**Background**

We make small components for toys and school supplies on our own lines, with our own tool room. Schools that buy our construction sets ask for a model that shows sunlight doing work. We want a solar robot construction kit that children from 8 years build into a paddle boat and then run in a basin or a still pond.

**Goals**

- The boat runs on one solar panel of 2 V and 0.14 W in full sun, with no battery.
- In full sun the wheels turn at 30 to 50 rpm, and can bear at least 0.2 N in total on the paddles, so that floating leaves don't stall them.
- It floats upright without help and carries 50 g of cargo amidships without flooding.
- The child can tilt the panel at least 30° up and 30° down from level, and it stays there.
- The child can reverse the boat.
- The drive can be seen at work.
- It should look like a robot.

**Constraints**

- Volume: 100,000 kits a year.
- Built size with the panel level: at most 290 mm long, 210 mm wide and 110 mm high. Mass: at most 130 g.
- The child builds with fingers only: no tools, screws, glue or solder, and no push above 50 N. Pieces come apart again for other models.
- The kit must offer free holes for the click-in pegs of our present sets: holes of 3.2 mm, with the peg's barbs catching 3.7 mm from its shoulder.
- Fresh water, sun and splashes. The boat isn't meant to be dunked.
- Toy safety to EN 71-1.
- Factory cost below 6 euros a kit, packed, without tooling. Standard small parts may be bought where that is cheaper.

**Design reasoning**

**What 0.14 W can do**

The panel gives 70 mA at most. A small brushed motor makes about 2.6 mN m per ampere and loses some 12 mA to its own drag. At 60 mA that leaves 0.12 mN m at 5,400 rpm; stalled at 70 mA, 0.15 mN m.

Wheels at 40 rpm need a reduction of about 135. Three meshes of 3.4 to 1 give only 39 to 1: the wheels would race at 137 rpm and bear only 0.09 N at the paddles. Four meshes give 3.4⁴ = 134 to 1. At 92% a mesh, the wheels get 0.12 × 134 × 0.72 = 11.5 mN m. On a paddle circle of 42 mm radius that is 0.27 N. A single worm would be smaller, but at 35% efficiency it leaves 0.13 N.

Two motors could steer. Both would draw their drag from the same 70 mA, and the stalled torque falls from 0.15 to 2.6 × (70 − 24) = 0.12 mN m in total. One motor on one cross shaft also keeps the boat straight.

**Upright and dry without ballast**

The heavy pieces sit high. I estimate the centre of mass at 44 mm above the keels. A single hull 60 mm wide and 180 mm long, at 130 g, has its metacentre only about 31 mm up, so it capsizes. A flat barge 100 mm wide would stand, but without a rudder it has nothing to hold its course.

Two V hulls with keels 51 mm apart do both. Their waterlines, about 28 mm wide each, put the metacentre 56 mm above the centre of buoyancy, well clear of the centre of mass.

Each V averages about 555 mm² over 182 mm of keel. With the stems, both displace some 215 cm³. The limit case is 130 g plus 50 g of cargo, so it floats. At 115 g the boat draws about 21 mm and keeps some 8 mm of freeboard.

The hull is one moulding, 248 mm long with a 0.75 mm wall, in an easy-flowing impact polypropylene, gated on both keels. A creased sheet would ship flat, but the freeboard would then depend on how well each child folds the tips.

**Four meshes in a 36 mm body**

The train uses module 0.5 acetal spur gears, 10 on 34 teeth, on 11 mm centres. Two run on 2.5 mm steel pins and one loose on the output shaft, so the train folds back on itself. These three stepped gears are identical: one tool serves three places, which helps the cost aim. At stall the last mesh carries 14.4 mN m / 8.5 mm = 1.7 N, about 7 MPa at the tooth root.

A single moulded mount locates the motor's nose and both pins, so the first centre distance depends on one piece. The output turns in plain holes of the side plates, as a 5.6 mm acetal journal in a 5.72 mm bore. At 40 rpm ball bearings would add cost and little else.

The two ABS side plates meet at the middle. Clear polycarbonate covers snap over the ends, hold the plates together and show the gears. The floor stands 14 mm above the water.

**Wheels that reach past the hull**

The hull is 104 mm wide, so each wheel stands out with its inboard face at 71.5 mm from the middle. A 2.5 mm hardened steel shaft ends in a hexagonal socket on each side. A disc clicks onto it, and three acetal shafts, 39.5 mm between shoulders, carry the hub.

The ring is 92 mm across and built from four ABS arcs. A one-piece ring would have no joints, but it leaves little to build and is of less use in other models. The arcs lap, with a stud in a 3.6 mm hole. A plain tight stud would be too stiff for fingers, so only three thin ribs bear, 3.7 mm across. I estimate 40 N to close a lap.

Four paddle pins stand at quarter turns on each ring. The water lies 25 mm below the axle, so a pin is wet over 107° of its circle, and one of the four is always pushing.

The hub's tyre groove is made of lips that alternate from face to face, so its mould needs no slides. That also serves the cost aim.

**A head that follows the sun**

With the sun 40° high, a level panel gets 64% of the light, about 45 mA. The load that stalls the paddles drops from 0.34 N to 0.20 N. The panel therefore becomes the robot's head, on a neck with two hinges.

In each hinge a small O-ring, squeezed from 1.0 to 0.8 mm, presses the lug against a cheek. I estimate 22 mN m of friction against 4 mN m from head and leads. A ratchet would hold harder but only in steps.

**Leads a child can swap**

The factory solders the panel wires to two nickel-plated springs before these go into the frame. Each motor lead ends in a fork, which clicks over a pin and is pressed by the spring with about 3 N. Swapping the forks reverses the boat. Inside the body each lead wraps three quarters round a boss of the mount, which takes up part of a tug before it reaches the motor's tabs. A short carries the same 70 mA, so there is no fuse.

**One peg, many moulds**

At 100,000 kits a year, with up to twelve of a piece in each, every plastic piece is injection moulded. Side plates, brackets, rings and head pieces are ABS, which is stiff and holds its size. Pegs, sleeves, output sockets and gears are acetal, which slides and springs back. Pegs lie in the parting with their slits along the pull, so the barbs need no slides. Gear pins, O-rings, tyres, motor, panel and forks are bought. The output shaft is headed from wire and hardened, the springs are coiled, and the foam pads are die-cut.

The present sets' hole runs through the kit. Their barbs catch in eight holes of each side plate and five of each arc. Spokes have the hole too, but are 5 mm thick, so a 3.7 mm peg holds there only by friction.

**From port plate to panel**

The factory supplies three units: output shaft with gears and sockets, motor with mount and pinion, and frame with panel, springs and caps. The child lays the gears in the port plate, adds motor and neck foot, and closes the starboard plate as a lid. Its dowel holes engage before any gear pin. Covers, brackets and discs follow, then the hull with its hangers, the wheels, the neck and the head. To open the gearbox again, the child takes off the hull, the foam pads under the floor and the starboard wheel with its disc, then unclips the covers.

**Targets and weak spots**

- Size: met, 255 × 186 × 99 mm with the panel level.
- Mass: 115 g by estimate, or some 125 g with the changes below if the shafts' sleeves are thin-walled; to be weighed.
- Supply: met, 2 V and 0.14 W, no battery.
- Speed and paddle load: 40 rpm with 0.27 N by calculation. In open water the paddles load the drive far less. The panel then rises by about a fifth, to 2.4 V, and the winding takes 0.11 V instead of 2 − 0.0026 × 565 = 0.53 V, so the wheels pass 50 rpm: 5,400 / 134 × 2.29 / 1.47 = 63. Gears of 37 teeth instead of 34 must bring 3.7⁴ = 187 to 1, in a slightly larger body: 45 rpm there, and 33 rpm on 2 V at 0.2 N, where the motor draws 36 mA and its winding takes 0.32 V; to be tested in sun.
- Upright, with 50 g of cargo: upright by calculation, but dry in still water only if the boat lies level and each hull carries half. At 180 g in all, only some 3 mm of freeboard is left, and the head, some 15 mm ahead of the axle, dips the bow. This trim has to be worked out, and the hull's rim raised if it takes too much.
- Tilt: met, 46° up and 39° down. Holding is to be tested. At full upward tilt a lead terminal touches the rear cover first.
- Reversing, visible drive, robot look: met.
- Fingers only, below 50 N: no tools are needed, but "no glue" is missed in one point, since two foam pads between floor and hull are self-adhesive. The factory must stick them to the hull instead, with an adhesive for polypropylene. The ring laps, at an estimated 40 N, can pass the limit where a large stud meets a small hole; they and taking the pegs out again are to be tested. A wheel comes off together with its disc at some 30 N, but its hub sits on three barbed shafts, so it takes 90 N to pull the hub straight off these. If a child can't rock it loose, the barbs at the hub must slope more gently.
- Peg holes: met, in the side plates and the free holes of the arcs.
- Sun and fresh water: only plastics lie in the water, which doesn't harm them. Life in the sun isn't shown: the ABS, acetal, polypropylene and polycarbonate must be UV-stabilised grades, which the model doesn't name yet.
- Splashes: to be tested. The body is open at its corners and the motor isn't sealed, so a dunking gets in.
- EN 71-1: to be tested; the long shafts can snap. Rim and spoke edges are broken by 0.4 mm.
- Cost: not costed; bought pieces, moulding, assembly and packing must be priced against the 6 euros before release. The shared gear, plain bearings and slide-free hub serve it.

The paddles are thin round pins. At 0.18 m/s a pin with 60 mm² in the water pushes with about 0.5 × 1000 × 0.18² × 1.2 × 0.00006 = 0.001 N, so the boat creeps and most of the drive's force stays unused. If a trial in a basin shows too little headway, the pins must carry flat blades.

Three spokes leave one arc of each ring held by its laps alone. With hole and stud each within 0.05 mm, their grip can fall to nothing, or double to some 80 N. A fourth spoke in each wheel must hold that arc, so that the ribs can shrink; it adds some 3 g in all.

The long shafts are the weak link in rough hands. With one wheel held, 10 N on the other's rim gives 460 N mm, or 28 N on each shaft at 5.4 mm radius. If the ends held rigidly, the 3.7 mm grooves nearest them would see 28 × 17 / 5 = 95 MPa, above acetal's yield, and the split ends are weaker still. A snapped shaft can cut a child, so a sleeve with three bores, from disc to hub, must take the twist; the split ends then have to be tested.

On a table the keels touch as well as the rings, so the boat drags.

**Fast wheels, weak shafts, uneven laps**

The model that follows has none of these changes yet, nor the UV-stabilised grades. All hold up its release: the sleeves for the child's safety; gears, spokes, pads and grades for the brief.

design.py (build123d, millimetres) builds the pieces and their assembly, and ends with product, the parts list, where each made piece names the folder of its shop programs. Its other words: bodies: what moves as one, the first standing still; joins: how the copies of a body hold; joints: a tree, each at 0 in the pose drawn; stops: copies that meet at the end of a range; couples: gears, screws, belts and cables; cables: drawn only; order: each copy with the way it comes from, and how far; show: about six seconds of the product at work; yearly: how many are made in a year; spec: the ratings, loads, sizes and flows of such a product; drives: what moves each axis; tolerances: datums, sizes and fits that matter, by piece. Part 1 of 2:

FILE: design.py
"""Solar robot kit, built as the twin-hull paddle boat. The bow is at -x, port at -y."""

import math

from build123d import *


# The kit's peg system
HOLE = 3.2
TIGHT = 0.05  # takes the shake out of a peg, which its barbs hold
SNUG = 0.03  # the same on steel and in the clear covers
PEG = HOLE + TIGHT
PEG_BODY, PEG_SLOT, FINE_SLOT, PRONG_L = 4.2, 1, 0.8, 6
GRIP, BARB, BARB_L = 3.7, 0.3, 1.1  # from a peg's shoulder to its barbs; their height and length
LOW_BARB = 0.25  # on short prongs of ABS
BARB_ROOT = PEG + 2 * LOW_BARB + 0.1  # a peg that grows out of a hollow is wider there than its barbs, which leave the mould that way
SLIP = 0.04  # pilots and seats that go together by hand
BARB_BACK = 62  # degrees to the axis: some 30 N pull a peg out unharmed, as a kit needs
BARB_ROOM_D, BARB_ROOM_L = HOLE + 2 * BARB + 0.1, BARB_L + 0.2
BOSS = 5.2
LEAD_IN = 0.3
DRAFT = 0.6
LEAN = math.tan(math.radians(DRAFT))
WALL = 1.4

# Body: side plates, heights measured from the axle
AXLE_Z = 46
BODY_HALF = 18  # half its length and half its width
PLATE_BOTTOM, PLATE_TOP, DECK_TOP, DECK_T = -10.5, 26.5, 17, 1.35
PLATE_INSIDE = BODY_HALF - WALL
BOSS_END = 14.5
PLATE_HOLES = [(side * x, h) for side in (1, -1) for x, h in ((14.8, -6), (7, 7.2), (10.2, 22.6), (13, 18.8))]
PEG_REACH = BODY_HALF - GRIP - BARB_L  # gears and motor stay inside the tips of pegs in these holes
PLATE_POSTS = [(side * 10, -6.8) for side in (1, -1)]
PORT_POST_D, STARBOARD_POST_D, DOWEL_D, DOWEL_L, DOWEL_PLAY = 3.6, 4.8, 2.4, 7, 0.15  # the dowels enter before any pin or journal
SHELF_L = 2 * BODY_HALF - 1.2  # of deck and floor
ROOT_R, WEB_R = 0.6, 0.7  # inside corners: where deck, floor and posts grow from the wall, and where they meet each other
MOUNT_RIB = (1.3, 3.8)  # under the port half of the deck: the motor mount stops on it
TAB_HEIGHTS, TAB_W, TAB_T, TAB_BARB, TAB_LUG = (-4.8, 21.4), 3.8, 1.2, 0.7, 1.7
TAB_DRAW = 0.3  # the barb's back leans, so a cover's arm drops in that much early and draws it home
LEAD_NOTCH = (3, 4.4)  # in the deck's rear edge

# End covers
COVER_DEPTH, COVER_T, COVER_TOP = 3.2, 1.35, 27.4
COVER_X = BODY_HALF + COVER_DEPTH
COVER_HOLES_Y, COVER_HOLE_HEIGHTS = 14.8, (1.6, 6.8)
COVER_SLIT, UPPER_ARM_ROOT, LOWER_ARM_ROOT = 1, 11, 11  # four parts of the rim spring over the barbs; a height and a half width
ARM_RAMP = (0.9, 0.45)  # lead-in of each of these arms, long and high

# Gear train: four meshes of 10 on 34 teeth, 134 to 1
MODULE, PINION_TEETH, WHEEL_TEETH, SHIFT, BACKLASH = 0.5, 10, 34, 0.4, 0.1
STAGE = WHEEL_TEETH / PINION_TEETH
CENTRES = MODULE * (PINION_TEETH + WHEEL_TEETH) / 2
GEAR_T, GEAR_PITCH, FIRST_GEAR_Y, THRUST_RING, THRUST_R = 1.6, 2.5, 3.6, 0.4, 2.05
GEAR_PLAY, END_PLAY = 0.1, 0.1  # in a gear's bore, and at each of its ends: neighbouring wheels stay 0.15 apart however they lean
GATE_WELLS, GATE_CIRCLE_R, GATE_WELL_D, GATE_WELL_DEPTH = 3, 4, 2.4, 0.4  # a stepped gear's gates break off below the face of its web
PIN_ANGLE = 24  # from the axle up to each gear pin
SHAFT_D, GEAR_PIN_L, GEAR_PIN_Y, OUTPUT_SHAFT_L = 2.5, 24, 17, 50
SHAFT_COLLAR_D, SHAFT_COLLAR_T = 3.8, 0.8  # the second gear's thrust face
RUNNING, SHAFT_CHAMFER = 0.2, 0.25
SOCKET_D, SOCKET_PLAY, SOCKET_COLLAR_D, SOCKET_HEX, HEX_CORNER = 5.6, 0.12, 7.2, 4.6, 0.6
SOCKET_IN, SOCKET_SHOULDER, SOCKET_OUT, SOCKET_CATCH = 14.8, 18.7, 26, 30.6  # from the boat's middle
SOCKET_GRIP = SOCKET_CATCH - SOCKET_OUT
OUTPUT_HUB_R, GATE_ROOM = 2.7, 0.6  # the output gear's hub ends short of the socket, clear of its gate's vestige

# Motor: flat can of the N20 size, centred by the boss at each end
MOTOR_D, MOTOR_FLATS, MOTOR_L, MOTOR_SHAFT_D, MOTOR_SHAFT_L = 12, 10, 15, 1.5, 3.4
NOSE_D, NOSE_L, TAIL_D, TAIL_L = 4, 0.8, 5, 1.2
MOTOR_BACK_Y = 0.1 - PEG_REACH
MOTOR_FACE_Y = MOTOR_BACK_Y + MOTOR_L
MOTOR_TABS = [(-3, 3.6), (3, 3.6)]
MOTOR_RPM, MOTOR_RATED, MOTOR_STALL, MESH_EFFICIENCY = 5400, 0.12e-3, 0.15e-3, 0.92  # N m: 2.6 mN m an ampere, less 12 mA of drag, on 60 and 70 mA
PINION_L, PINION_BORE = 2, MOTOR_SHAFT_D - 0.02  # the shaft's knurl bites 0.1 deeper, and is drawn smooth

# Motor mount: it holds the motor's nose at the centre distance from both gear pins
MOUNT_T, MOUNT_CHEEK, CHEEK_GAP, MOUNT_ARM, MOUNT_FORK = 1.2, 3, 5, 5.4, 6.4
PIN_POST_R, PIN_POST_Y = 2.4, -4  # the mount's bosses meet the starboard plate's posts there
SLEEVE_ARC = 240  # a thrust sleeve is open toward the wheel that passes it

# Wheels
DISC_Y, DISC_D, DISC_TIP_D, DISC_TEETH, DISC_RAISE, DISC_TOOTH_T = 32, 22, 28, 12, 3.5, 2
DISC_HUB_D, DISC_FLUTE, DISC_RIB = 8.8, 3.5, 1.2  # the stem, fluted for the long shafts' ends and ribbed to the rim
WHEEL_Y, WHEEL_T = 71.5, 5  # inboard face and thickness of ring and hub; the spokes are as thick
RECESS = 1.8
SHAFT_CIRCLE_R, HUB_HOLES_R, RING_HOLES_R = 5.4, 11, 42
SHAFT_L, SHAFT_RING_PITCH = WHEEL_Y - DISC_Y, 6.8
TYRE_BORE, TYRE_CORD = 31, 2.5  # as it sits in the hub's groove
TYRE_FREE_BORE = 30  # it grips by its stretch
HUB_LIP_R, HUB_LIP_T, HUB_LIPS = 16.4, 1.2, 4  # the tyre's groove is made of alternating lips
HUB_RIM_R, HUB_RING, HUB_RIB, HUB_HOLES, SHAFTS = 13.6, (7.3, 8.5), 1.2, 4, 3
RING_R, RING_INNER_R = 46, 36
RING_HOLE_ANGLES = (-36, -15.5, 0, 15.5, 36)
RING_LAP, RING_TEETH, RING_TOOTH_PITCH, RING_STUD_D = 4.5, 8, 10, 3.6
STUD_RIBS, STUD_RIB_W, STUD_CRUSH, STUD_PLAY = 3, 0.25, 0.1, 0.1  # only the ribs bear: a lap closes with some 40 N
RING_GROOVE, RING_POCKET, RING_WEB = (37, 39.5), (40.7, 44.8), 4  # radii, and degrees each side of a hole
SPOKE_L, SPOKE_LOBE_R, SPOKE_LOBE_X, SPOKE_BAR = RING_HOLES_R - HUB_HOLES_R, 10.4, 8, 2.8
SPOKE_SPARE_HOLE, SPOKE_RIM = (SPOKE_L / 2 - 1.3, -4.5), 1.2
PEG_HEAD, PEG_RELIEF = 2.5, 0.2  # a spoke peg is thinner in the spoke, where it has no slit to yield by
EDGE_BLEND = 0.4
PIN_COLLAR, PIN_BEAD_D, PIN_L = 6, 4.5, 16.5
PORT_PHASE, STARBOARD_PHASE = 337.5, 143.5  # of the middle spoke, seen from outboard
PORT_KEY, STARBOARD_KEY = PORT_PHASE - 90, STARBOARD_PHASE  # of the first long shaft

SHEET = 0.75
BRIDGE_Z, KEEL_Y, KEEL_W, KEEL_END, FLANGE_W = 30.5, 25.5, 2.4, 91, 4.6
SHEET_EDGE = 66  # the surface runs on so far beyond the outline
STEM_TOP = (113.5, 28.6)
TIP_X, TIP_Z, TIP_SLOPE = 120, 26, 30
SLIT_X, SLIT_R = 63, 0.7
WINDOW_L, WINDOW_W, WINDOW_R = 15, 12.6, 1.3
PLEAT_T, PLEAT_TOP = 1.5, (94, 29)
FLAP_D, FLAP_SHIFT = 10, 0.7  # the inner flange's round end, which laps under the outer one at each tip
# The underside: x, inner crease y and z, outer crease y and z, slope of the outer flange
HULL_MIDDLE = [
    (0, 7.2, BRIDGE_Z - SHEET, 47.2, 32.4, 0.6),
    (22, 7.2, BRIDGE_Z - SHEET, 46.9, 32.4, 0.6),
    (44, 7.2, BRIDGE_Z - SHEET, 45.7, 32.4, 0.56),
    (62, 7.6, BRIDGE_Z - SHEET, 43.5, 32.2, 0.48),
    (78, 9.6, 29.7, 40.2, 31.7, 0.34),
    (KEEL_END, 12.6, 29.6, 36.4, 31, 0.21),
]
HULL_STEM = [HULL_MIDDLE[-1], (99, 15.3, 29.5, 33.8, 30.5, 0.13), (107, 18.6, 29.4, 31.3, 29.9, 0.06), (STEM_TOP[0], 21.6, 29.2, 29.4, 29.2, 0)]
# A quarter of the outline, from amidships round the tip into the slit: end point and radius of each arc, positive if clockwise
HULL_BEAM = HULL_MIDDLE[0][3] + FLANGE_W
HULL_OUTLINE = [((62, 48.2), 520), ((TIP_X - 1.5, KEEL_Y + 5.7), 165), ((TIP_X + 4, KEEL_Y), 5.8), ((TIP_X - 1, KEEL_Y - 5.6), 5.8), ((SLIT_X + SLIT_R, SLIT_R), 135), ((SLIT_X, 0), -SLIT_R)]

# Brackets and hangers; the stern's set is like the bow's
BRACKET_X, BRACKET_T, BRACKET_PLATE_T = COVER_X, 5, 3.2
BRACKET_PEG_Z, FORK_BACK = AXLE_Z + COVER_HOLE_HEIGHTS[0], BRACKET_T / 2
BRACKET_BAR, FORK_TOP, FORK_W = (41, 43.5), 51, 7
BRACKET_ROWS, BRACKET_PITCH = (33.4, 38.2), 5
HANGER_X, HANGER_T, HANGER_W, HANGER_TOP = BRACKET_X + BRACKET_PLATE_T, 3.2, 14.4, 43.3
HANGER_FOOT = (10, 1.6, 5)
SPONGE, SPONGE_R, SPONGE_X = (10, 12, 7), 1, 9  # the kit's two pads, squeezed to 5 between floor and bridge and drawn free
CLIP_W, CLIP_H, SLEEVE_D, SLEEVE_L, SLEEVE_GRIP, SLEEVE_FLANGE_D = 7, 10.5, 6.2, 8.8, 4.5, 8
SNAP_ROOM = 0.2  # past a clip's barbs once its sleeve is home, so that they click in across three mouldings
CLIP_TURNS = {(-1, -1): 0, (-1, 1): -35, (1, -1): 20, (1, 1): -70}  # by end and side

# Neck; its upper hinge is under the head
NECK_Z, NECK_L, NECK_ANGLE = 69.5, 12.6, 135
NECK_RANGE, HEAD_RANGE = [-63, 25.5], [-46.3, 39.5]  # positive is nose down; each ends where the head or a lead's terminal meets a cover
KNUCKLE_R, LUG_R, LUG_T, NECK_HALF = 3, 3.4, 3.2, 5.4
HINGE_PIN, HINGE_END = 3.4, 3  # journal and barbed end of each hinge pin
HINGE_BORE = HINGE_PIN + RUNNING
FRICTION_RING, FRICTION_GAP = (3.5, 1), 0.8  # an O-ring presses each lug on a cheek: 9 N and 22 mN m, against 4 from head and leads
FOOT_L, FOOT_W = 13, 6
FOOT_KEY = (6, 3.6)  # trapped between the halves of the deck
FOOT_LEAF, FOOT_PAD, FOOT_NIP = 1, 1.2, 0.04  # two leaves under the deck draw the foot down on it with some 8 N

# Head: sizes from the ear axis
EAR_X, EAR_Z = -14.6, 86.8
PANEL_X, PANEL_L, PANEL_W, BOARD_L, BOARD_W, BOARD_T = -2, 35.4, 30.2, 37.4, 33.8, 1
FRAME_TOP, FRAME_UNDER, FRAME_HALF, VISOR_X = 9.5, 8.3, 18.4, -24
BOARD_Z = FRAME_UNDER - BOARD_T - 0.1
BARREL_X, BARREL_R, TERMINAL_PIN_D = 21, 3.6, 2.85
BASE_HALF, BASE_FRONT, BASE_BOTTOM, BASE_REAR_Z, BASE_T, BASE_WALL = 16.9, -12.4, -4.8, 4.5, 1.3, 1.6
BASE_SIDE = [(BASE_FRONT, BASE_BOTTOM + 1), (BASE_FRONT + 1, BASE_BOTTOM), (6, BASE_BOTTOM), (9, -1.8), (17, -0.2), (BARREL_X, 3.5), (BARREL_X, BASE_REAR_Z),
             (17.4, BASE_REAR_Z), (15.6, BOARD_Z), (BASE_FRONT, BOARD_Z)]
BASE_FLOOR = [(BASE_FRONT, BASE_BOTTOM + BASE_T), (5.5, BASE_BOTTOM + BASE_T), (8.4, -0.6), (16.3, 1), (19.5, 3.9)]
SKIRT_SIDE = [(VISOR_X + 3, BOARD_Z), (-11.8, 4.5), (-10.3, -1.4), (-7.8, -1.9), (-6.5, 0.4), (-4.6, -2.7), (0, -4), (5, -2), (8.6, 0.3), (12.2, 0.8), (17.6, 6), (17.6, BOARD_Z)]
BAND_T, BAND_END, BAND_LOW = 0.3, 17, 5.4  # the raised band along each side of the frame
VISOR_RIBS, VISOR_RIB_PITCH = 5, 7
EYE_Y, EYE_Z, EYE_D, EYE_L = 8.1, 0.4, 9.6, 6.2
EYE_COLLAR_D, EYE_COLLAR_L, EYE_HOLLOW, EYE_GRIP = 10.2, 1.8, 4.3, BASE_WALL + 0.1
EAR_D, EAR_T, EAR_HOLLOW, EAR_GRIP = 12, 3.2, 1.6, FRAME_HALF - BASE_HALF + BASE_WALL + 0.1
INNER_BARREL, OUTER_BARREL, BARREL_DOME = (6.3, 11.8), (15.4, FRAME_HALF), 2
SPRING_SEAT, TERMINAL_CATCH = 10.3, 9.1  # in the inner barrel: the floor of the spring's pocket, and where the cap's barbs catch
TERMINAL_BORE, TERMINAL_GUIDE, TERMINAL_CAP_D = TERMINAL_PIN_D - SNUG, TERMINAL_PIN_D + 0.1, 7.6  # the inner barrel grips the pin, the outer one guides it
TAG_D, TAG_HOLE, TAG_T, TAG_L, TAG_ANGLE = 5.5, 3, 0.3, 8.5, 12
TAG_THROAT = TERMINAL_PIN_D - SNUG  # the fork clicks over the cap's pin
SPRING_D, SPRING_WIRE, SPRING_FREE = 4.4, 0.45, 6.6  # it presses the fork with 3 N; wire and free length
SPRING_L = OUTER_BARREL[0] - TAG_T - SPRING_SEAT
PANEL_PADS = [(13, -11), (13, 11)]
PANEL_T = FRAME_TOP + 0.1 - BOARD_Z
CELLS_L, CELLS_W, CELLS_T, FINGERS = PANEL_L - 4.4, PANEL_W - 2.6, 0.3, 15

# Motor leads: along the starboard plate, round the mount's rear boss as a strain relief, out through the deck, and in a loop to the head
LEAD_D, LEAD_WRAP_R = 0.8, 2.85
RED_LEAD = ([(8, 14.6, 59), (13.5, 9, 57), (13, 2.4, 54.4)], 0.6,
            [(16.4, -1, 62.4), (15, -3, 70.5), (8, -7.5, 76), (-0.5, -14, 78), (-2.5, -21.5, 76.5), (3, -26, 75.5), (14.5, -26, 75), (26.5, -23, 79), (33.5, -20, 85), (30, -17.5, 92), (23.5, -15.5, 95.5)])
BLACK_LEAD = ([(1, 15.6, 60.2), (9, 15.6, 60.2), (15, 11, 57), (13.5, 5, 53.8)], 3.3,
              [(16.4, 1, 62.4), (17, -0.5, 69.5), (23.5, -4.5, 72), (33.5, -6, 73), (39.5, -4, 80.5), (38.5, 0, 88.5), (32, 5.5, 94), (23.5, 12, 97.5)])

UP = (Align.CENTER, Align.CENTER, Align.MIN)
DOWN = (Align.CENTER, Align.CENTER, Align.MAX)


def polar(r, angle, start=(0, 0)):
    return start[0] + r * math.cos(math.radians(angle)), start[1] + r * math.sin(math.radians(angle))


REAR_PIN, FRONT_PIN = polar(CENTRES, PIN_ANGLE), polar(CENTRES, 180 - PIN_ANGLE)
STEPPED_L = GEAR_PITCH + GEAR_T
SECOND_GEAR_Y, GREEN_GEAR_Y, OUTPUT_GEAR_Y = (FIRST_GEAR_Y + k * GEAR_PITCH for k in (1, 2, 3))
OUTPUT_RING = 2 * GEAR_PITCH - STEPPED_L - END_PLAY  # the output gear's thrust ring, which meets the second gear
OUTPUT_HUB_L = SOCKET_IN - GATE_ROOM - OUTPUT_GEAR_Y
SHAFT_COLLAR_Y = SECOND_GEAR_Y - THRUST_RING - END_PLAY
MOTOR = (0, REAR_PIN[1] + math.sqrt(CENTRES**2 - REAR_PIN[0] ** 2))
MOTOR_ANGLE = math.degrees(math.atan2(MOTOR[1] - REAR_PIN[1], -REAR_PIN[0]))  # from the rear gear pin
HEAD_PIVOT = polar(NECK_L, NECK_ANGLE, (0, NECK_Z))
LUG = (HEAD_PIVOT[0] - EAR_X, HEAD_PIVOT[1] - EAR_Z)


def sector(inner, outer, start, end):
    """A part of a ring between two radii and two angles."""
    with BuildSketch() as sketch:
        with BuildLine():
            for r in (inner, outer):
                CenterArc((0, 0), r, start, end - start)
            for angle in (start, end):
                Line(polar(inner, angle), polar(outer, angle))
        make_face()
    return sketch.sketch


def turned(outline):
    """A round solid along z from its (radius, z) outline."""
    with BuildPart() as part:
        with BuildSketch(Plane.XZ):
            Polygon((0, outline[0][1]), *outline, (0, outline[-1][1]), align=None)
        revolve(axis=Axis.Z)
    return part.part


def barbed(grip, d=PEG, barb=BARB, back=BARB_BACK):
    """A peg's end below z = 0, with a barb toward +x and -x."""
    r, tip, lead, inset, ramp = d / 2, -grip - BARB_L, 0.48, 0.03, barb / math.tan(math.radians(back))
    ridge = turned([(r - inset - lead, tip), (r - inset, tip + 0.75), (r - inset, -grip - ramp), (r - inset - 1.4 * barb, 0.4 * ramp - grip)])
    with BuildPart() as end:
        add(turned([(r - lead, tip), (r, tip + 0.75), (r, 0)]))
        with Locations((barb + inset, 0, 0), (-barb - inset, 0, 0)):
            add(ridge)
    return end.part


def slit(grip, length=PRONG_L, width=PEG_SLOT):
    """What parts a barbed end into two prongs, from its tip up."""
    with BuildPart() as gap:
        with BuildSketch(Plane.XZ):
            with Locations((0, -grip - BARB_L)):
                Trapezoid(width + 2 * length * LEAN, length, 90 - DRAFT, align=(Align.CENTER, Align.MIN))
        extrude(amount=PEG_BODY / 2 + 0.2, both=True)
    return gap.part


def barb_room(depth=BARB_ROOM_L):
    """The wider far end of a peg hole, below z = 0."""
    return turned([(BARB_ROOM_D / 2, -depth), (BARB_ROOM_D / 2 + depth * LEAN, 0)])


def pin_seat(depth):
    """A hole below z = 0 that a gear pin slips into, with its lead-in."""
    r = (SHAFT_D + SLIP) / 2
    return turned([(r, -depth), (r + depth * LEAN, -LEAD_IN), (r + LEAD_IN, 0)])


def thrust_sleeve(length):
    """A part of a tube round a gear pin, standing on z = 0 and open toward -x."""
    bore, lean = SHAFT_D / 2 + 0.05, length * LEAN
    with BuildPart() as sleeve:
        with BuildSketch(Plane.XZ.rotated((0, 0, -SLEEVE_ARC / 2))):
            Polygon((bore, 0), (PIN_POST_R - 0.05, 0), (PIN_POST_R - 0.05 - lean, length - LEAD_IN), (THRUST_R, length), (bore + lean + 0.2, length), (bore + lean, length - 0.2), align=None)
        revolve(axis=Axis.Z, revolution_arc=SLEEVE_ARC)
    return sleeve.part


def hexagon(across_flats):
    """The output's key, with a flat toward +x."""
    with BuildSketch() as sketch:
        RegularPolygon(across_flats / 2, 6, major_radius=False, rotation=30)
        fillet(sketch.vertices(), HEX_CORNER)
    return sketch.sketch


def gear_outline(teeth, shift):
    """Involute teeth of 20 degrees, the first one on +x."""
    pitch, pressure = MODULE * teeth / 2, math.radians(20)
    base, root, tip = pitch * math.cos(pressure), pitch + MODULE * (shift - 1.25), pitch + MODULE * min(shift + 1, 1.3)
    thickness = MODULE * (math.pi / 2 + 2 * shift * math.tan(pressure)) - BACKLASH / 2

    def half(r):
        roll = math.acos(min(base / r, 1))
        return math.degrees(thickness / (2 * pitch) + math.tan(pressure) - pressure - math.tan(roll) + roll)

    radii = [root, (root + pitch + MODULE * shift) / 2, pitch + MODULE * shift, tip] if root > base else [root, base, (base + tip) / 2, tip]
    edges = []
    for k in range(teeth):
        a, step = 360 * k / teeth, 360 / teeth
        for side in (-1, 1):
            flank = [Vector(polar(r, a + side * half(r))) for r in radii]
            edges += [Edge.make_spline(flank)] if root > base else [Edge.make_line(*flank[:2]), Edge.make_three_point_arc(*flank[1:])]
        edges.append(Edge.make_line(polar(tip, a - half(tip)), polar(tip, a + half(tip))))
        edges.append(Edge.make_line(polar(root, a + half(root)), polar(root, a + step - half(root))))
    face = Face(Wire(edges))
    return face if face.normal_at().Z > 0 else -face


# ---------------------------------------------------------------- body


def plate_outline():
    with BuildSketch() as sketch:
        with Locations((0, (PLATE_TOP + PLATE_BOTTOM) / 2)):
            RectangleRounded(2 * BODY_HALF, PLATE_TOP - PLATE_BOTTOM, 0.6)
        with Locations((0, PLATE_TOP)):
            Trapezoid(18, 2, 45, align=(Align.CENTER, Align.MIN))
        with Locations((0, PLATE_TOP + 3)):
            Circle(4.3, mode=Mode.SUBTRACT)
    return sketch.sketch


def plate_deck(ribbed=False):
    """The section of half the deck, with or without the rib under it."""
    with BuildSketch() as sketch:
        with Locations((0, DECK_TOP - DECK_T / 2)):
            Rectangle(SHELF_L, DECK_T)
            if ribbed:
                Rectangle(*MOUNT_RIB, align=(Align.CENTER, Align.MAX))
        if ribbed:
            fillet(sketch.vertices().group_by(Axis.Y)[1].sort_by(Axis.X)[1:3], WEB_R)
    return sketch.sketch


def plate_floor(post_d):
    """The section of half the floor, with the two posts across the body, each blended into it."""
    top = PLATE_BOTTOM + DECK_T
    with BuildSketch() as sketch:
        for x, height in PLATE_POSTS:
            reach = math.sqrt((post_d / 2 + WEB_R) ** 2 - (height - top - WEB_R) ** 2)
            left, right = (x - reach, top + WEB_R), (x + reach, top + WEB_R)
            Polygon((x - reach, top), (x + reach, top), right, (x, height), left, align=None)
            with Locations(left, right):
                Circle(WEB_R, mode=Mode.SUBTRACT)
        with Locations(*PLATE_POSTS):
            Circle(post_d / 2)
        with Locations((0, top)):
            Rectangle(SHELF_L, DECK_T, align=(Align.CENTER, Align.MAX))
    return sketch.sketch


def inboard(section, end=0):
    """What grows from a side plate's wall as far as z = end, with its draft."""
    with BuildPart() as part:
        with BuildSketch(Plane.XY.offset(PLATE_INSIDE)):
            add(section)
        extrude(amount=end - PLATE_INSIDE, taper=DRAFT)
    return part.part


def plate_shell(standing):
    """What both side plates share, with the deck, floor and posts that stand on the wall. The origin is on the axle at the boat's middle, z points outboard."""
    inside, outline = Plane.XY.offset(PLATE_INSIDE), plate_outline()
    with BuildPart() as plate:
        with BuildSketch(inside):
            add(outline)
        extrude(amount=WALL)
        for solid in standing:
            add(solid)
        roots = plate.edges().filter_by_position(Axis.Z, PLATE_INSIDE - 0.01, PLATE_INSIDE + 0.01)
        fillet(roots.filter_by(lambda e: abs(e.center().X) < SHELF_L / 2 - 0.1 and PLATE_BOTTOM + 0.1 < e.center().Y < DECK_TOP + 0.1), ROOT_R)
        with BuildSketch(inside):  # flange along the top edge
            add(outline)
            offset(amount=-DECK_T, kind=Kind.INTERSECTION, mode=Mode.SUBTRACT)
            with Locations((0, PLATE_TOP - 2.6)):
                Rectangle(2 * BODY_HALF, 8, align=(Align.CENTER, Align.MIN), mode=Mode.INTERSECT)
        extrude(amount=BOSS_END - PLATE_INSIDE)
        with BuildSketch(inside):
            with Locations(*PLATE_HOLES):
                Circle(BOSS / 2)
        extrude(amount=BOSS_END - PLATE_INSIDE)
        with Locations((0, 0, PLATE_INSIDE)):  # plain bearing of the output socket
            Cylinder(SOCKET_D / 2 + 1.2, 0.8, align=DOWN)
        for side in (1, -1):  # barbed tabs for the covers
            for height in TAB_HEIGHTS:
                with BuildSketch(Plane.XZ.offset(-height)):
                    root, catch, end = BODY_HALF - 1.6, COVER_X - COVER_T + 0.05, COVER_X - 0.1
                    low, barb = PLATE_INSIDE - TAB_T, BODY_HALF - COVER_T + TAB_BARB
                    corners = [(root, low), (end, low), (end, PLATE_INSIDE), (catch + TAB_DRAW + 0.05, barb), (catch + TAB_DRAW, barb), (catch, PLATE_INSIDE), (root, PLATE_INSIDE)]
                    Polygon(*[(side * x, z) for x, z in corners[::side]], align=None)
                extrude(amount=TAB_W / 2, both=True)
                with Locations((side * (root + catch - 0.2) / 2, height + TAB_W / 2, PLATE_INSIDE)):  # a lug behind the cover's stiff rim keeps the halves together
                    Box(catch - 0.2 - root, TAB_LUG, TAB_T, align=(Align.CENTER, Align.MIN, Align.MAX))
            with Locations((side * (BODY_HALF + 0.3), DECK_TOP - DECK_T / 2, PLATE_INSIDE)):  # a key that a cover's boss strikes if it is upside down
                Box(2.6, DECK_T - 0.2, 2.6, align=DOWN)
        with Locations(Pos(Z=PLATE_INSIDE - 0.8) * Rot(X=180)):
            CounterSinkHole((SOCKET_D + SOCKET_PLAY) / 2, (SOCKET_D + SOCKET_PLAY) / 2 + 0.25, 3, counter_sink_angle=90)
        with Locations((0, DECK_TOP, 0)):
            Box(FOOT_KEY[0] + SLIP, 2 * DECK_T + 1, FOOT_KEY[1] + SLIP, mode=Mode.SUBTRACT)
    return plate.part


def plate_bores():
    """The peg holes of a side plate, as solids."""
    with BuildPart() as bores:
        with Locations(*[(x, h, BODY_HALF) for x, h in PLATE_HOLES]):
            add(turned([(HOLE / 2, BOSS_END - BODY_HALF), (HOLE / 2, -LEAD_IN), (HOLE / 2 + LEAD_IN, 0)]))
    return bores.part


def make_port_plate():
    """The gearbox is built up in this half."""
    seat = GREEN_GEAR_Y + STEPPED_L + END_PLAY
    deck, rib, floor = inboard(plate_deck()), inboard(plate_deck(ribbed=True), MOTOR_FACE_Y + MOUNT_T), inboard(plate_floor(PORT_POST_D))
    post = turned([(THRUST_R, seat), (PIN_POST_R - 0.04, seat + 0.5), (PIN_POST_R, PLATE_INSIDE)])  # for a gear pin
    with BuildPart() as plate:
        add(plate_shell([deck, rib, floor, Pos(REAR_PIN) * post, Pos(FRONT_PIN) * post]))
        with BuildSketch():
            with Locations(*PLATE_POSTS):
                Circle(DOWEL_D / 2)
        extrude(amount=-DOWEL_L, taper=DRAFT)
        chamfer(plate.edges().group_by(Axis.Z)[0], 0.5)
        for pin in (REAR_PIN, FRONT_PIN):  # seats of the gear pins
            with Locations(Pos(*pin, seat) * Rot(X=180)):
                add(pin_seat(GEAR_PIN_Y + 0.05 - seat), mode=Mode.SUBTRACT)
        with Locations(Pos(*REAR_PIN, seat + 0.5) * Rot(Z=PIN_ANGLE) * Rot(X=180)):  # the first gear's thrust sleeve
            add(thrust_sleeve(GREEN_GEAR_Y - FIRST_GEAR_Y + 0.5))
        add(plate_bores(), mode=Mode.SUBTRACT)
        with Locations((BODY_HALF, DECK_TOP, 0)):
            Box(2 * LEAD_NOTCH[0], 2 * DECK_T + 1, LEAD_NOTCH[1], mode=Mode.SUBTRACT)
    return plate.part


def make_starboard_plate():
    """This half is the gearbox's lid, and carries nothing loose."""
    bore, tail = (DOWEL_D + DOWEL_PLAY) / 2, (TAIL_D + SLIP) / 2
    seat, post, pin_end = 0.1 - MOTOR_BACK_Y, 0.1 - PIN_POST_Y, GEAR_PIN_L - GEAR_PIN_Y + 0.1
    deck, floor, pin_post = inboard(plate_deck()), inboard(plate_floor(STARBOARD_POST_D)), inboard(Circle(PIN_POST_R), post)
    motor_boss = turned([(tail + 1, seat), (tail + 1.05, PLATE_INSIDE)])
    with BuildPart() as plate:
        add(plate_shell([deck, floor, Pos(MOTOR) * motor_boss, Pos(REAR_PIN) * pin_post, Pos(FRONT_PIN) * pin_post]))
        with Locations(*PLATE_POSTS):
            add(turned([(bore + 0.4, 0), (bore, 0.4), (bore - (PLATE_INSIDE - 0.4) * LEAN, PLATE_INSIDE)]), mode=Mode.SUBTRACT)
        with Locations(MOTOR):  # the seat of the motor's rear boss
            add(turned([(tail + 0.35, seat), (tail, seat + 0.35), (tail - 0.03, PLATE_INSIDE)]), mode=Mode.SUBTRACT)
        for pin in (REAR_PIN, FRONT_PIN):  # cored posts for the gear pins
            with Locations(Pos(*pin, post) * Rot(X=180)):
                add(pin_seat(pin_end - post), mode=Mode.SUBTRACT)
            with Locations(pin):
                add(turned([(0.9, pin_end), (0.8, PLATE_INSIDE)]), mode=Mode.SUBTRACT)
        add(plate_bores(), mode=Mode.SUBTRACT)
        with Locations((-BODY_HALF, DECK_TOP, 0)):
            Box(2 * LEAD_NOTCH[0], 2 * DECK_T + 1, LEAD_NOTCH[1], mode=Mode.SUBTRACT)
    return plate.part


def cover_outline():
    with BuildSketch() as sketch:
        with Locations((0, (COVER_TOP + PLATE_BOTTOM) / 2)):
            RectangleRounded(2 * BODY_HALF, COVER_TOP - PLATE_BOTTOM, 1.5)
        with Locations((0, COVER_TOP)):
            Trapezoid(20.6, COVER_TOP - DECK_TOP, 75, align=(Align.CENTER, Align.MIN), rotation=180, mode=Mode.SUBTRACT)
        with Locations((0, PLATE_BOTTOM)):
            Trapezoid(11, 2.6, 65, align=(Align.CENTER, Align.MIN), mode=Mode.SUBTRACT)
    return sketch.sketch


def make_end_cover():
    """Its rim lies on z = 0, y is the height above the axle."""
    rim, outline = COVER_DEPTH - COVER_T, cover_outline()
    holes = [(side * COVER_HOLES_Y, h) for side in (1, -1) for h in COVER_HOLE_HEIGHTS]
    middle, window, inner, sill = (0, COVER_HOLE_HEIGHTS[1]), TAB_W + 0.3, BODY_HALF - COVER_T, PLATE_BOTTOM + COVER_T
    with BuildPart() as cover:
        extrude(outline, COVER_DEPTH)
        chamfer(cover.edges().group_by(Axis.Z)[-1], 0.6)
        with BuildSketch():
            add(outline)
            offset(amount=-COVER_T, kind=Kind.INTERSECTION)
        extrude(amount=rim, mode=Mode.SUBTRACT)
        with BuildSketch():
            with Locations(*[(side * COVER_HOLES_Y, sum(COVER_HOLE_HEIGHTS) / 2) for side in (1, -1)]):
                SlotCenterToCenter(COVER_HOLE_HEIGHTS[1] - COVER_HOLE_HEIGHTS[0], BOSS + 0.1, rotation=90)
        extrude(amount=rim)
        with Locations((*middle, rim)):  # the middle hole's boss
            Cylinder(3.4, 1.1, align=DOWN)
        with Locations((*middle, COVER_DEPTH)):
            Hole(2.2)
        with Locations(*[(*hole, COVER_DEPTH) for hole in holes]):
            CounterSinkHole((PEG - SNUG) / 2, HOLE / 2 + 0.2, counter_sink_angle=90)
        with BuildSketch(Plane.XY.offset(rim)):  # windows for the tabs
            with Locations(*[(side * BODY_HALF, h) for side in (1, -1) for h in TAB_HEIGHTS]):
                Rectangle(2 * (WALL + TAB_T + 0.1), window)
        extrude(amount=COVER_T, mode=Mode.SUBTRACT)
        with BuildSketch():  # each arm is freed from the face, and cut through at the top of its window
            for side in (1, -1):
                for low, high in ((UPPER_ARM_ROOT, TAB_HEIGHTS[1]), (sill, TAB_HEIGHTS[0])):
                    with Locations((side * (inner - COVER_SLIT / 2), (low + high) / 2)):
                        Rectangle(COVER_SLIT, high - low)
                    with Locations((side * BODY_HALF, high + (window - COVER_SLIT) / 2)):
                        Rectangle(2 * (COVER_T + COVER_SLIT), COVER_SLIT)
                with Locations((side * (inner + LOWER_ARM_ROOT) / 2, sill + COVER_SLIT / 2)):
                    Rectangle(inner - LOWER_ARM_ROOT, COVER_SLIT)
        extrude(amount=COVER_DEPTH, mode=Mode.SUBTRACT)
        for height in TAB_HEIGHTS:  # the arms' lead-ins
            with BuildSketch(Plane.XZ.offset(-height)):
                Trapezoid(2 * (inner + ARM_RAMP[1]), ARM_RAMP[0], math.degrees(math.atan2(*ARM_RAMP)), align=(Align.CENTER, Align.MIN))
                Rectangle(2 * (inner - COVER_SLIT), 2 * rim, mode=Mode.SUBTRACT)
            extrude(amount=window / 2, both=True, mode=Mode.SUBTRACT)
    return cover.part


def can_outline(room=0):
    with BuildSketch() as sketch:
        Circle(MOTOR_D / 2 + room)
        Rectangle(2 * MOTOR_D, MOTOR_FLATS + 2 * room, mode=Mode.INTERSECT)
    return sketch.sketch


def make_motor_mount():
    """The origin is on the axle at the boat's middle, z points to port."""
    back, face, bore = Plane.XY.offset(MOTOR_FACE_Y), MOTOR_FACE_Y + MOUNT_T, (SHAFT_D + SLIP) / 2
    with BuildPart() as mount:
        with BuildSketch(back):
            with Locations(MOTOR):
                add(can_outline(MOUNT_T))
            for pin in (REAR_PIN, FRONT_PIN):
                SlotCenterPoint([(a + b) / 2 for a, b in zip(pin, MOTOR)], pin, MOUNT_ARM)
            with Locations((0, -SHAFT_D / 2)):  # a fork steadies the output shaft until the lid is on
                RectangleRounded(MOUNT_FORK, MOTOR[1], 0.8, align=(Align.CENTER, Align.MIN))
            with Locations((0, -SHAFT_D)):
                SlotCenterToCenter(2 * SHAFT_D, SHAFT_D + 2 * RUNNING, rotation=90, mode=Mode.SUBTRACT)
        extrude(amount=MOUNT_T)
        with BuildSketch(back):  # two cheeks key the can by its lower flat
            with Locations(MOTOR):
                add(can_outline(MOUNT_T))
                add(can_outline(SLIP), mode=Mode.SUBTRACT)
                Rectangle(CHEEK_GAP, 2 * MOTOR_D, mode=Mode.SUBTRACT)
        extrude(amount=-MOUNT_CHEEK)
        with Locations((MOTOR[0], MOTOR[1] + MOTOR_FLATS / 2 - 0.2)):  # room for the neck foot
            Box(2 * MOTOR_D, MOTOR_D, 2 * MOTOR_L, align=(Align.CENTER, Align.MIN, Align.CENTER), mode=Mode.SUBTRACT)
        with BuildSketch(back):
            with Locations(REAR_PIN, FRONT_PIN):
                Circle(PIN_POST_R)
        extrude(amount=PIN_POST_Y - MOTOR_FACE_Y, taper=DRAFT)
        with Locations(REAR_PIN, FRONT_PIN):
            add(turned([(bore + (MOTOR_FACE_Y - PIN_POST_Y) * LEAN, PIN_POST_Y), (bore, MOTOR_FACE_Y), (bore, face - 0.2), (bore + 0.2, face)]), mode=Mode.SUBTRACT)
        with Locations(Pos(*FRONT_PIN, face - 0.2) * Rot(Z=180 - PIN_ANGLE)):  # for the green gear
            add(thrust_sleeve(GREEN_GEAR_Y - THRUST_RING - END_PLAY - face + 0.2))
        with Locations(Pos(*MOTOR, MOTOR_FACE_Y) * Rot(X=180)):
            CounterSinkHole((NOSE_D - SNUG) / 2, NOSE_D / 2 + 0.15, counter_sink_angle=90)
    return mount.part


def make_motor():
    """Its front face lies on z = 0, and the shaft points to +z."""
    with BuildPart() as motor:
        extrude(can_outline(), -MOTOR_L)
        chamfer(motor.edges().group_by(Axis.Z)[-1], 0.4)
        Cylinder(NOSE_D / 2, NOSE_L, align=UP)
        with Locations((0, 0, -MOTOR_L)):
            Cylinder(TAIL_D / 2, TAIL_L, align=DOWN)
            with Locations(*MOTOR_TABS):
                Box(1.4, 0.3, 1.6, align=DOWN)
        with Locations((0, 0, 1)):
            Cylinder(MOTOR_SHAFT_D / 2 + 0.02, MOTOR_L, align=DOWN, mode=Mode.SUBTRACT)
    return motor.part


def make_motor_shaft():
    with BuildPart() as shaft:
        with Locations((0, 0, MOTOR_SHAFT_L)):
            Cylinder(MOTOR_SHAFT_D / 2, MOTOR_SHAFT_L + MOTOR_L - 1.1, align=DOWN)
        chamfer(shaft.edges().group_by(Axis.Z)[-1], 0.15)
    return shaft.part


def make_pinion():
    with BuildPart() as pinion:
        extrude(gear_outline(PINION_TEETH, SHIFT), PINION_L)
        with Locations((0, 0, PINION_L)):
            Hole(PINION_BORE / 2)
        Cone(MOTOR_SHAFT_D / 2 + 0.15, PINION_BORE / 2, 0.2, align=UP, mode=Mode.SUBTRACT)
    return pinion.part


def make_stepped_gear():
    with BuildPart() as gear:
        extrude(gear_outline(WHEEL_TEETH, -SHIFT), GEAR_T)
        extrude(gear_outline(PINION_TEETH, SHIFT), STEPPED_L)
        Cylinder(THRUST_R, THRUST_RING, align=DOWN)
        with Locations((0, 0, STEPPED_L)):
            Hole((SHAFT_D + GEAR_PLAY) / 2)
        with BuildSketch():
            with PolarLocations(GATE_CIRCLE_R, GATE_WELLS):
                Circle(GATE_WELL_D / 2)
        extrude(amount=GATE_WELL_DEPTH, taper=30, mode=Mode.SUBTRACT)
    return gear.part


def make_output_gear():
    with BuildPart() as gear:
        extrude(gear_outline(WHEEL_TEETH, -SHIFT), GEAR_T)
        Cylinder(THRUST_R, OUTPUT_RING, align=DOWN)
        Cylinder(OUTPUT_HUB_R, OUTPUT_HUB_L, align=UP)
        with Locations(Pos(Z=-OUTPUT_RING) * Rot(X=180)):
            CounterSinkHole((SHAFT_D - SNUG) / 2, SHAFT_D / 2 + 0.15, counter_sink_angle=90)
    return gear.part


def make_gear_pin():
    with BuildPart() as pin:
        Cylinder(SHAFT_D / 2, GEAR_PIN_L, align=UP)
        chamfer(pin.edges().filter_by(GeomType.CIRCLE), SHAFT_CHAMFER)
    return pin.part


def make_output_shaft():
    """Hardened, and finely knurled under the output gear and both sockets; the second gear passes over the knurl."""
    with BuildPart() as shaft:
        Cylinder(SHAFT_D / 2, OUTPUT_SHAFT_L)
        chamfer(shaft.edges().filter_by(GeomType.CIRCLE), SHAFT_CHAMFER)
        with Locations((0, 0, SHAFT_COLLAR_Y)):
            Cylinder(SHAFT_COLLAR_D / 2, SHAFT_COLLAR_T, align=DOWN)
    return shaft.part


def make_output_socket():
    """It takes the steel shaft, runs in the side plate, and drives its disc by a hexagon."""
    shoulder, end, collar = SOCKET_SHOULDER - SOCKET_IN, SOCKET_OUT - SOCKET_IN, 0.85
    with BuildPart() as socket:
        Cylinder(SOCKET_COLLAR_D / 2, collar, align=UP)
        Cone(SOCKET_D / 2, SOCKET_D / 2 - shoulder * LEAN, shoulder, align=UP)
        chamfer(socket.edges().group_by(Axis.Z)[-1], 0.15)
        with BuildSketch(Plane.XY.offset(shoulder)):
            add(hexagon(SOCKET_HEX))
        extrude(amount=end - shoulder, taper=DRAFT)
        chamfer(socket.edges().group_by(Axis.Z)[-1], LEAD_IN)
        with Locations(Pos(Z=end) * Rot(X=180)):
            add(barbed(SOCKET_GRIP))
            add(slit(SOCKET_GRIP, SOCKET_GRIP + BARB_L), mode=Mode.SUBTRACT)
        Cylinder((SHAFT_D - SNUG) / 2, OUTPUT_SHAFT_L / 2 - SOCKET_IN + 0.1, align=UP, mode=Mode.SUBTRACT)
        Cone(SHAFT_D / 2 + 0.2, (SHAFT_D - SNUG) / 2, 0.25, align=UP, mode=Mode.SUBTRACT)
    return socket.part


# ---------------------------------------------------------------- wheels


def make_drive_disc():
    """Its outboard face lies on z = 0."""
    depth, stem = DISC_RAISE + DISC_TOOTH_T, SOCKET_SHOULDER - DISC_Y
    with BuildPart() as disc:
        with BuildSketch(Plane.XY.offset(-DISC_RAISE)):
            Circle(DISC_D / 2)
        extrude(amount=DISC_RAISE, taper=1)
        fillet(disc.edges().group_by(Axis.Z)[-1], 0.7)
        with BuildSketch(Plane.XY.offset(-depth)):
            Circle(DISC_D / 2 + 0.5)
            with PolarLocations(DISC_D / 2, DISC_TEETH):
                Trapezoid(3.4, (DISC_TIP_D - DISC_D) / 2, 73, rotation=-90, align=(Align.CENTER, Align.MIN))
        extrude(amount=DISC_TOOTH_T)
        with BuildSketch(Plane.XY.offset(-depth)):  # cored from inboard
            Circle(DISC_D / 2 - WALL)
        extrude(amount=depth - WALL, taper=1, mode=Mode.SUBTRACT)
        with BuildSketch(Plane.XY.offset(-WALL)):
            with PolarLocations(SHAFT_CIRCLE_R, SHAFTS):
                Circle(BOSS / 2)
        extrude(amount=WALL - GRIP)
        with BuildSketch(Plane.XY.offset(-WALL)):
            with PolarLocations(DISC_D / 4 + 1, SHAFTS, 180 / SHAFTS):
                Rectangle(DISC_D / 2 - 3, DISC_RIB)
        extrude(amount=-3)
        with BuildSketch(Plane.XY.offset(-WALL)):
            Circle(DISC_HUB_D / 2)
        extrude(amount=stem + WALL, taper=DRAFT)
        with PolarLocations(SHAFT_CIRCLE_R, SHAFTS):
            add(turned([(DISC_FLUTE / 2 - (stem + GRIP) * LEAN, stem), (DISC_FLUTE / 2, -GRIP)]), mode=Mode.SUBTRACT)
        with BuildSketch(Plane.XY.offset(stem)):
            add(hexagon(SOCKET_HEX + SLIP))
        extrude(amount=SOCKET_OUT - SOCKET_SHOULDER + 0.2, taper=DRAFT, mode=Mode.SUBTRACT)
        with PolarLocations(SHAFT_CIRCLE_R, SHAFTS):
            CounterSinkHole(HOLE / 2, HOLE / 2 + 0.2, counter_sink_angle=90)
        Hole(HOLE / 2)
        add(barb_room(DISC_Y - SOCKET_CATCH), mode=Mode.SUBTRACT)
    return disc.part


def make_long_shaft():
    r = PEG_BODY / 2
    half = [(r, 0)]
    for k in (2.5, 1.5, 0.5):
        ring = SHAFT_L / 2 - k * SHAFT_RING_PITCH
        half += [(r, ring - 0.35), (r - 0.25, ring), (r, ring + 0.35)]
    with BuildPart() as shaft:
        add(turned(half + [(radius, SHAFT_L - z) for radius, z in half[::-1]]))
        with Locations(Location(), Pos(Z=SHAFT_L) * Rot(X=180)):
            add(barbed(GRIP))
            add(slit(GRIP), mode=Mode.SUBTRACT)
    return shaft.part


def peg(outline, grip, split):
    """A head of this outline, split so deep, on a barbed end."""
    with BuildPart() as part:
        add([turned(outline), barbed(grip)])
        add(slit(grip), mode=Mode.SUBTRACT)
        with Locations((0, 0, outline[-1][1])):
            Box(PEG_SLOT, 2 * PEG_BODY, split, align=DOWN, mode=Mode.SUBTRACT)
    return part.part


def short_peg(grip):
    r = PEG_BODY / 2
    return peg([(r, 0), (r, PEG_HEAD - 0.6), (r - 0.6, PEG_HEAD)], grip, 1.2)


def make_spoke_peg():
    shank = (PEG - PEG_RELIEF) / 2
    with BuildPart() as part:
        add(short_peg(WHEEL_T + GRIP))
        with BuildSketch(Plane.XZ):
            Polygon((shank, 0), (shank, -WHEEL_T), (PEG / 2 + PEG_RELIEF / 2, -WHEEL_T - 0.8), (PEG / 2 + PEG_RELIEF / 2, 0), align=None)
        revolve(axis=Axis.Z, mode=Mode.SUBTRACT)
    return part.part


def make_bracket_peg():
    return short_peg(FORK_BACK + COVER_DEPTH)


def long_pin(grip, split, tip):
    r = PEG_BODY / 2
    collar = [(r, 0), (r, PIN_COLLAR - 2.1), (PIN_BEAD_D / 2, PIN_COLLAR - 1.8), (PIN_BEAD_D / 2, PIN_COLLAR - 0.6), (PEG / 2, PIN_COLLAR)]
    return peg(collar + tip, grip, split)


def make_paddle_pin():
    return long_pin(GRIP, 0.8, [(PEG / 2, PIN_L - 0.6), (PEG / 2 - 0.4, PIN_L)])


def make_split_pin():
    """Its free prongs end in a bead."""
    bead = [(PEG / 2, PIN_L - 1.5), (PEG / 2 + LOW_BARB, PIN_L - 1.2), (PEG / 2 + LOW_BARB, PIN_L - 0.7), (PEG / 2 - 0.3, PIN_L)]
    return long_pin(HANGER_T + BRACKET_PLATE_T - BARB_ROOM_L, PRONG_L, bead)


def hub_lips(outboard):
    """The tyre's lips alternate from face to face, so that the mould needs no slides."""
    step = 360 / HUB_LIPS
    return [(k * step + step / 2 * outboard - step / 4 + 2, k * step + step / 2 * outboard + step / 4 - 2) for k in range(HUB_LIPS)]


def make_hub():
    r = (TYRE_BORE + TIGHT) / 2
    with BuildPart() as hub:
        with BuildSketch(Plane.XZ):
            Polygon((0, 0), (r - LEAD_IN, 0), (r, HUB_LIP_T - 0.1), (r, WHEEL_T - HUB_LIP_T + 0.1), (r - LEAD_IN, WHEEL_T), (0, WHEEL_T), align=None)
        revolve(axis=Axis.Z)
        for outboard, z, height in ((0, HUB_LIP_T, -HUB_LIP_T), (1, WHEEL_T - HUB_LIP_T, HUB_LIP_T)):
            with BuildSketch(Plane.XY.offset(z)):
                for start, end in hub_lips(outboard):
                    add(sector(r - 1, HUB_LIP_R, start, end))
            extrude(amount=height, taper=3)
        with BuildSketch(mode=Mode.PRIVATE) as pockets:
            Circle(HUB_RIM_R)
            Circle(HUB_RING[1], mode=Mode.SUBTRACT)
            Circle(HUB_RING[0])
            Circle(BOSS / 2 + 0.3, mode=Mode.SUBTRACT)
            with PolarLocations(HUB_HOLES_R, HUB_HOLES):
                Circle(BARB_ROOM_D / 2 + 1.1, mode=Mode.SUBTRACT)
            with PolarLocations(SHAFT_CIRCLE_R, SHAFTS):
                Circle(BARB_ROOM_D / 2 + 1, mode=Mode.SUBTRACT)
            with PolarLocations(5, SHAFTS, 180 / SHAFTS):
                Rectangle(5.4, HUB_RIB, mode=Mode.SUBTRACT)
        for z in (0, WHEEL_T - RECESS):
            with BuildSketch(Plane.XY.offset(z)):
                add(pockets.sketch)
            extrude(amount=RECESS, mode=Mode.SUBTRACT)
        with Locations((0, 0, WHEEL_T)):
            Hole(HOLE / 2)
            with PolarLocations(HUB_HOLES_R, HUB_HOLES):
                CounterSinkHole(HOLE / 2, HOLE / 2 + 0.2, counter_sink_angle=90)
            with PolarLocations(SHAFT_CIRCLE_R, SHAFTS):
                add(barb_room(), mode=Mode.SUBTRACT)
        with Locations(Rot(X=180)):
            with PolarLocations(SHAFT_CIRCLE_R, SHAFTS):
                CounterSinkHole(HOLE / 2, HOLE / 2 + 0.2, counter_sink_angle=90)
            with PolarLocations(HUB_HOLES_R, HUB_HOLES):
                add(barb_room(), mode=Mode.SUBTRACT)
    return hub.part


def make_tyre():
    with BuildPart() as tyre:
        Torus((TYRE_BORE + TYRE_CORD) / 2, TYRE_CORD / 2)
    return tyre.part

def spoke_lobe(inset):
    """One of the two D-shaped lobes."""
    with BuildSketch() as sketch:
        with Locations((-SPOKE_LOBE_X, 0)):
            Circle(SPOKE_LOBE_R - inset)
        with Locations((0, inset - SPOKE_BAR)):
            Rectangle(2 * SPOKE_L, SPOKE_L, align=(Align.CENTER, Align.MIN), mode=Mode.INTERSECT)
        fillet(sketch.vertices().filter_by(lambda v: v.Y < 0), SPOKE_BAR - inset)
    return sketch.sketch


def make_spoke():
    holes = [(0, 0), *[(side * x, side * y) for side in (1, -1) for x, y in ((SPOKE_L / 2, 0), SPOKE_SPARE_HOLE)]]
    with BuildPart() as spoke:
        with BuildSketch():
            with PolarLocations(0, 2):
                add(spoke_lobe(0))
        extrude(amount=WHEEL_T)
        fillet(spoke.edges().group_by(Axis.Z)[0] + spoke.edges().group_by(Axis.Z)[-1], EDGE_BLEND)
        with BuildSketch(mode=Mode.PRIVATE) as dishes:
            with PolarLocations(0, 2):
                add(spoke_lobe(SPOKE_RIM))
            with Locations(*holes):
                Circle(BOSS / 2 + 0.2, mode=Mode.SUBTRACT)
        for z in (0, WHEEL_T - RECESS):
            with BuildSketch(Plane.XY.offset(z)):
                add([face for face in dishes.faces() if face.area > 5])
            extrude(amount=RECESS, mode=Mode.SUBTRACT)
        with BuildSketch():  # a window along each straight bar
            with Locations((-SPOKE_LOBE_X, -4), (SPOKE_LOBE_X, 4)):
                Circle(5.6)
            with BuildSketch(mode=Mode.INTERSECT):
                with Locations((-SPOKE_LOBE_X, SPOKE_RIM - SPOKE_BAR + 2), (SPOKE_LOBE_X, SPOKE_BAR - SPOKE_RIM - 2)):
                    Rectangle(9, 4)
        extrude(amount=WHEEL_T, mode=Mode.SUBTRACT)
        with Locations(*[(*hole, WHEEL_T) for hole in holes]):
            CounterSinkHole(HOLE / 2, HOLE / 2 + 0.2, counter_sink_angle=90)
    return spoke.part


def make_ring_arc():
    """A quarter ring about the axle, its inboard face on z = 0. Each end laps half of its neighbour."""
    half, long, short = WHEEL_T / 2, 45 + RING_LAP - 0.1, 45 - RING_LAP - 0.1
    outboard, toothed = Plane.XY.offset(WHEEL_T), RING_TEETH * RING_TOOTH_PITCH
    with BuildPart() as arc:
        with BuildSketch():
            add(sector(RING_INNER_R, RING_R, -short, long))
            with PolarLocations(RING_INNER_R, RING_TEETH, -3 * RING_TOOTH_PITCH, toothed):  # gaps between the inner teeth
                Trapezoid(4, 4.6, 79, rotation=-90, mode=Mode.SUBTRACT)
        extrude(amount=half)
        with BuildSketch(Plane.XY.offset(half)):
            add(sector(RING_INNER_R, RING_R, -long, short))
        extrude(amount=half)
        with BuildSketch(Plane.XY.offset(half)):  # a stud with thin crush ribs
            with Locations(polar(RING_HOLES_R, -45)):
                with PolarLocations(0, STUD_RIBS, 45):
                    Rectangle(RING_STUD_D, STUD_RIB_W, align=(Align.MIN, Align.CENTER))
                Circle((RING_STUD_D + STUD_CRUSH) / 2, mode=Mode.INTERSECT)
                Circle((RING_STUD_D - STUD_PLAY) / 2)
        extrude(amount=0.2 - half)
        with BuildSketch(Plane.XZ):  # the rim's edges are broken
            with Locations((RING_R, 0), (RING_R, WHEEL_T)):
                RegularPolygon(EDGE_BLEND, 4)
        revolve(axis=Axis.Z, mode=Mode.SUBTRACT)
        with BuildSketch(outboard):
            add(sector(*RING_GROOVE, 1.6 - long, short - 1.6))
            add(sector(*RING_POCKET, 1.6 - long, RING_HOLE_ANGLES[0] - RING_WEB))
        extrude(amount=-WALL, mode=Mode.SUBTRACT)
        for start, end in zip(RING_HOLE_ANGLES, RING_HOLE_ANGLES[1:]):
            with BuildSketch(outboard):
                add(sector(*RING_POCKET, start + RING_WEB, end - RING_WEB))
            extrude(amount=WALL - WHEEL_T, taper=1, mode=Mode.SUBTRACT)
        with BuildSketch(outboard.offset(-WALL)):  # each tooth is cored
            with PolarLocations(sum(RING_GROOVE) / 2 - 0.05, RING_TEETH, -3.5 * RING_TOOTH_PITCH, toothed):
                Trapezoid(1.9, 1.8, 80, rotation=90)
        extrude(amount=2 * WALL - WHEEL_T, taper=2, mode=Mode.SUBTRACT)
        with Locations(*[(*polar(RING_HOLES_R, angle), WHEEL_T) for angle in RING_HOLE_ANGLES]):
            CounterSinkHole(HOLE / 2, HOLE / 2 + 0.2, counter_sink_angle=90)
        with Locations(*[Pos(*polar(RING_HOLES_R, angle)) * Rot(X=180) for angle in RING_HOLE_ANGLES]):
            add(barb_room(), mode=Mode.SUBTRACT)
        with Locations((*polar(RING_HOLES_R, 45), half)):
            CounterSinkHole(RING_STUD_D / 2, RING_STUD_D / 2 + 0.2, counter_sink_angle=90)
    return arc.part


# ---------------------------------------------------------------- hull


def tip_height(x):
    return TIP_Z + (TIP_X - x) * math.tan(math.radians(TIP_SLOPE))


def hull_line(row, level):
    """A line across one hull, from the bridge to the outer edge: level is 0 on the underside and 1 on top."""
    x, inner_y, inner_z, outer_y, outer_z, slope = row
    keel_z = inner_z if x > STEM_TOP[0] else STEM_TOP[1] * max(x - KEEL_END, 0) / (STEM_TOP[0] - KEEL_END)
    slant = 1 + (1 / math.cos(math.radians(TIP_SLOPE)) - 1) * min(abs(x) / KEEL_END, 1) ** 6  # the wall is cut obliquely toward the tips
    corners = [(0, inner_z), (inner_y, inner_z), (KEEL_Y - KEEL_W / 2, keel_z), (KEEL_Y + KEEL_W / 2, keel_z), (outer_y, outer_z), (SHEET_EDGE, outer_z + slope * (SHEET_EDGE - outer_y))]
    points = [Vector(x, y, z) for y, z in corners]
    ways = [(b - a).normalized() for a, b in zip(points, points[1:])]
    normals = [Vector(0, -way.Z, way.Y) for way in ways]
    shifts = [Vector(0, 0, 1), *((m + n) / (1 + m.dot(n)) for m, n in zip(normals, normals[1:])), Vector(0, 0, 1 / ways[-1].Y)]
    points = [point + shift * (level * SHEET * slant) for point, shift in zip(points, shifts)]
    edges, start = [], points[0]
    for before, point, after in zip(points, points[1:], points[2:]):  # the creases are rounded
        a, b = (point + (other - point) * min(0.3, 0.8 / (other - point).length) for other in (before, after))
        edges += [Edge.make_line(start, a), Edge.make_bezier(a, point, b)]
        start = b
    return edges + [Edge.make_line(start, points[-1])]


def hull_section(row, floor):
    top = hull_line(row, 1 if floor is None else 0.5)
    a, b = top[0] @ 0, top[-1] @ 1
    under = hull_line(row, 0) if floor is None else [Edge.make_line((a.X, a.Y, floor), (b.X, b.Y, floor))]
    return Wire([*top, Edge.make_line(b, under[-1] @ 1), *under[::-1], Edge.make_line(under[0] @ 0, a)])


def hull_half(floor=None):
    """The starboard half before its outline is cut; with floor, all from the middle of its wall down to that height."""
    last = HULL_STEM[-1]
    tip = [last] + [(x, last[1], tip_height(x), last[3], tip_height(x), 0) for x in (last[0] + 1, TIP_X + 18)]
    middle = [(-row[0], *row[1:]) for row in HULL_MIDDLE[:0:-1]] + HULL_MIDDLE
    ends = [Solid.make_loft([hull_section(row, floor) for row in rows], ruled) for rows, ruled in ((HULL_STEM, False), (tip, True))]
    return Solid.make_loft([hull_section(row, floor) for row in middle]).fuse(*ends, *(end.mirror(Plane.YZ) for end in ends), glue=True)


def pleat():
    """The triangle that is pinched inward at a stem."""
    lean = PLEAT_TOP[1] * LEAN
    with BuildPart() as fin:
        with BuildSketch(Plane.XZ.offset(-KEEL_Y)) as side:
            Polygon((KEEL_END, 0.45), (STEM_TOP[0], STEM_TOP[1] + 0.45), (STEM_TOP[0] - 2, STEM_TOP[1] + 0.9), PLEAT_TOP, align=None)
            fillet(side.vertices().sort_by(Axis.X)[1], 4)
        extrude(amount=PLEAT_T, both=True)
        with BuildSketch(Plane.YZ):
            with Locations((KEEL_Y, 0)):
                Polygon((-PLEAT_T / 2, 0), (PLEAT_T / 2, 0), (PLEAT_T / 2 - lean, PLEAT_TOP[1] + 1), (lean - PLEAT_T / 2, PLEAT_TOP[1] + 1), align=None)
        extrude(amount=TIP_X, mode=Mode.INTERSECT)
    return fin.part


def make_hull():
    with BuildPart() as hull:
        add(hull_half())
        with BuildSketch():
            with BuildLine():
                Polyline((SLIT_X, 0), (0, 0), start := (0, HULL_BEAM))
                for end, radius in HULL_OUTLINE:
                    RadiusArc(start, end, radius)
                    start = end
            make_face()
            with Locations((HANGER_X - 0.1 + WINDOW_L / 2, 0)):
                RectangleRounded(WINDOW_L, WINDOW_W, WINDOW_R, mode=Mode.SUBTRACT)
            mirror(about=Plane.YZ)
        extrude(amount=2 * BRIDGE_Z, both=True, mode=Mode.INTERSECT)
        add([pleat(), pleat().mirror(Plane.YZ)])
        for end in (1, -1):
            with Locations(tip_plane(end, 1)):
                with Locations((-end * FLAP_SHIFT, 0, 0)):
                    Cone(FLAP_D / 2 - SHEET * 0.7, FLAP_D / 2, SHEET, align=DOWN)
                add(turned([(HOLE / 2 + SHEET * 0.7, -SHEET), (HOLE / 2, 0), (HOLE / 2, 2)]), mode=Mode.SUBTRACT)
        mirror(about=Plane.XZ)
    return hull.part
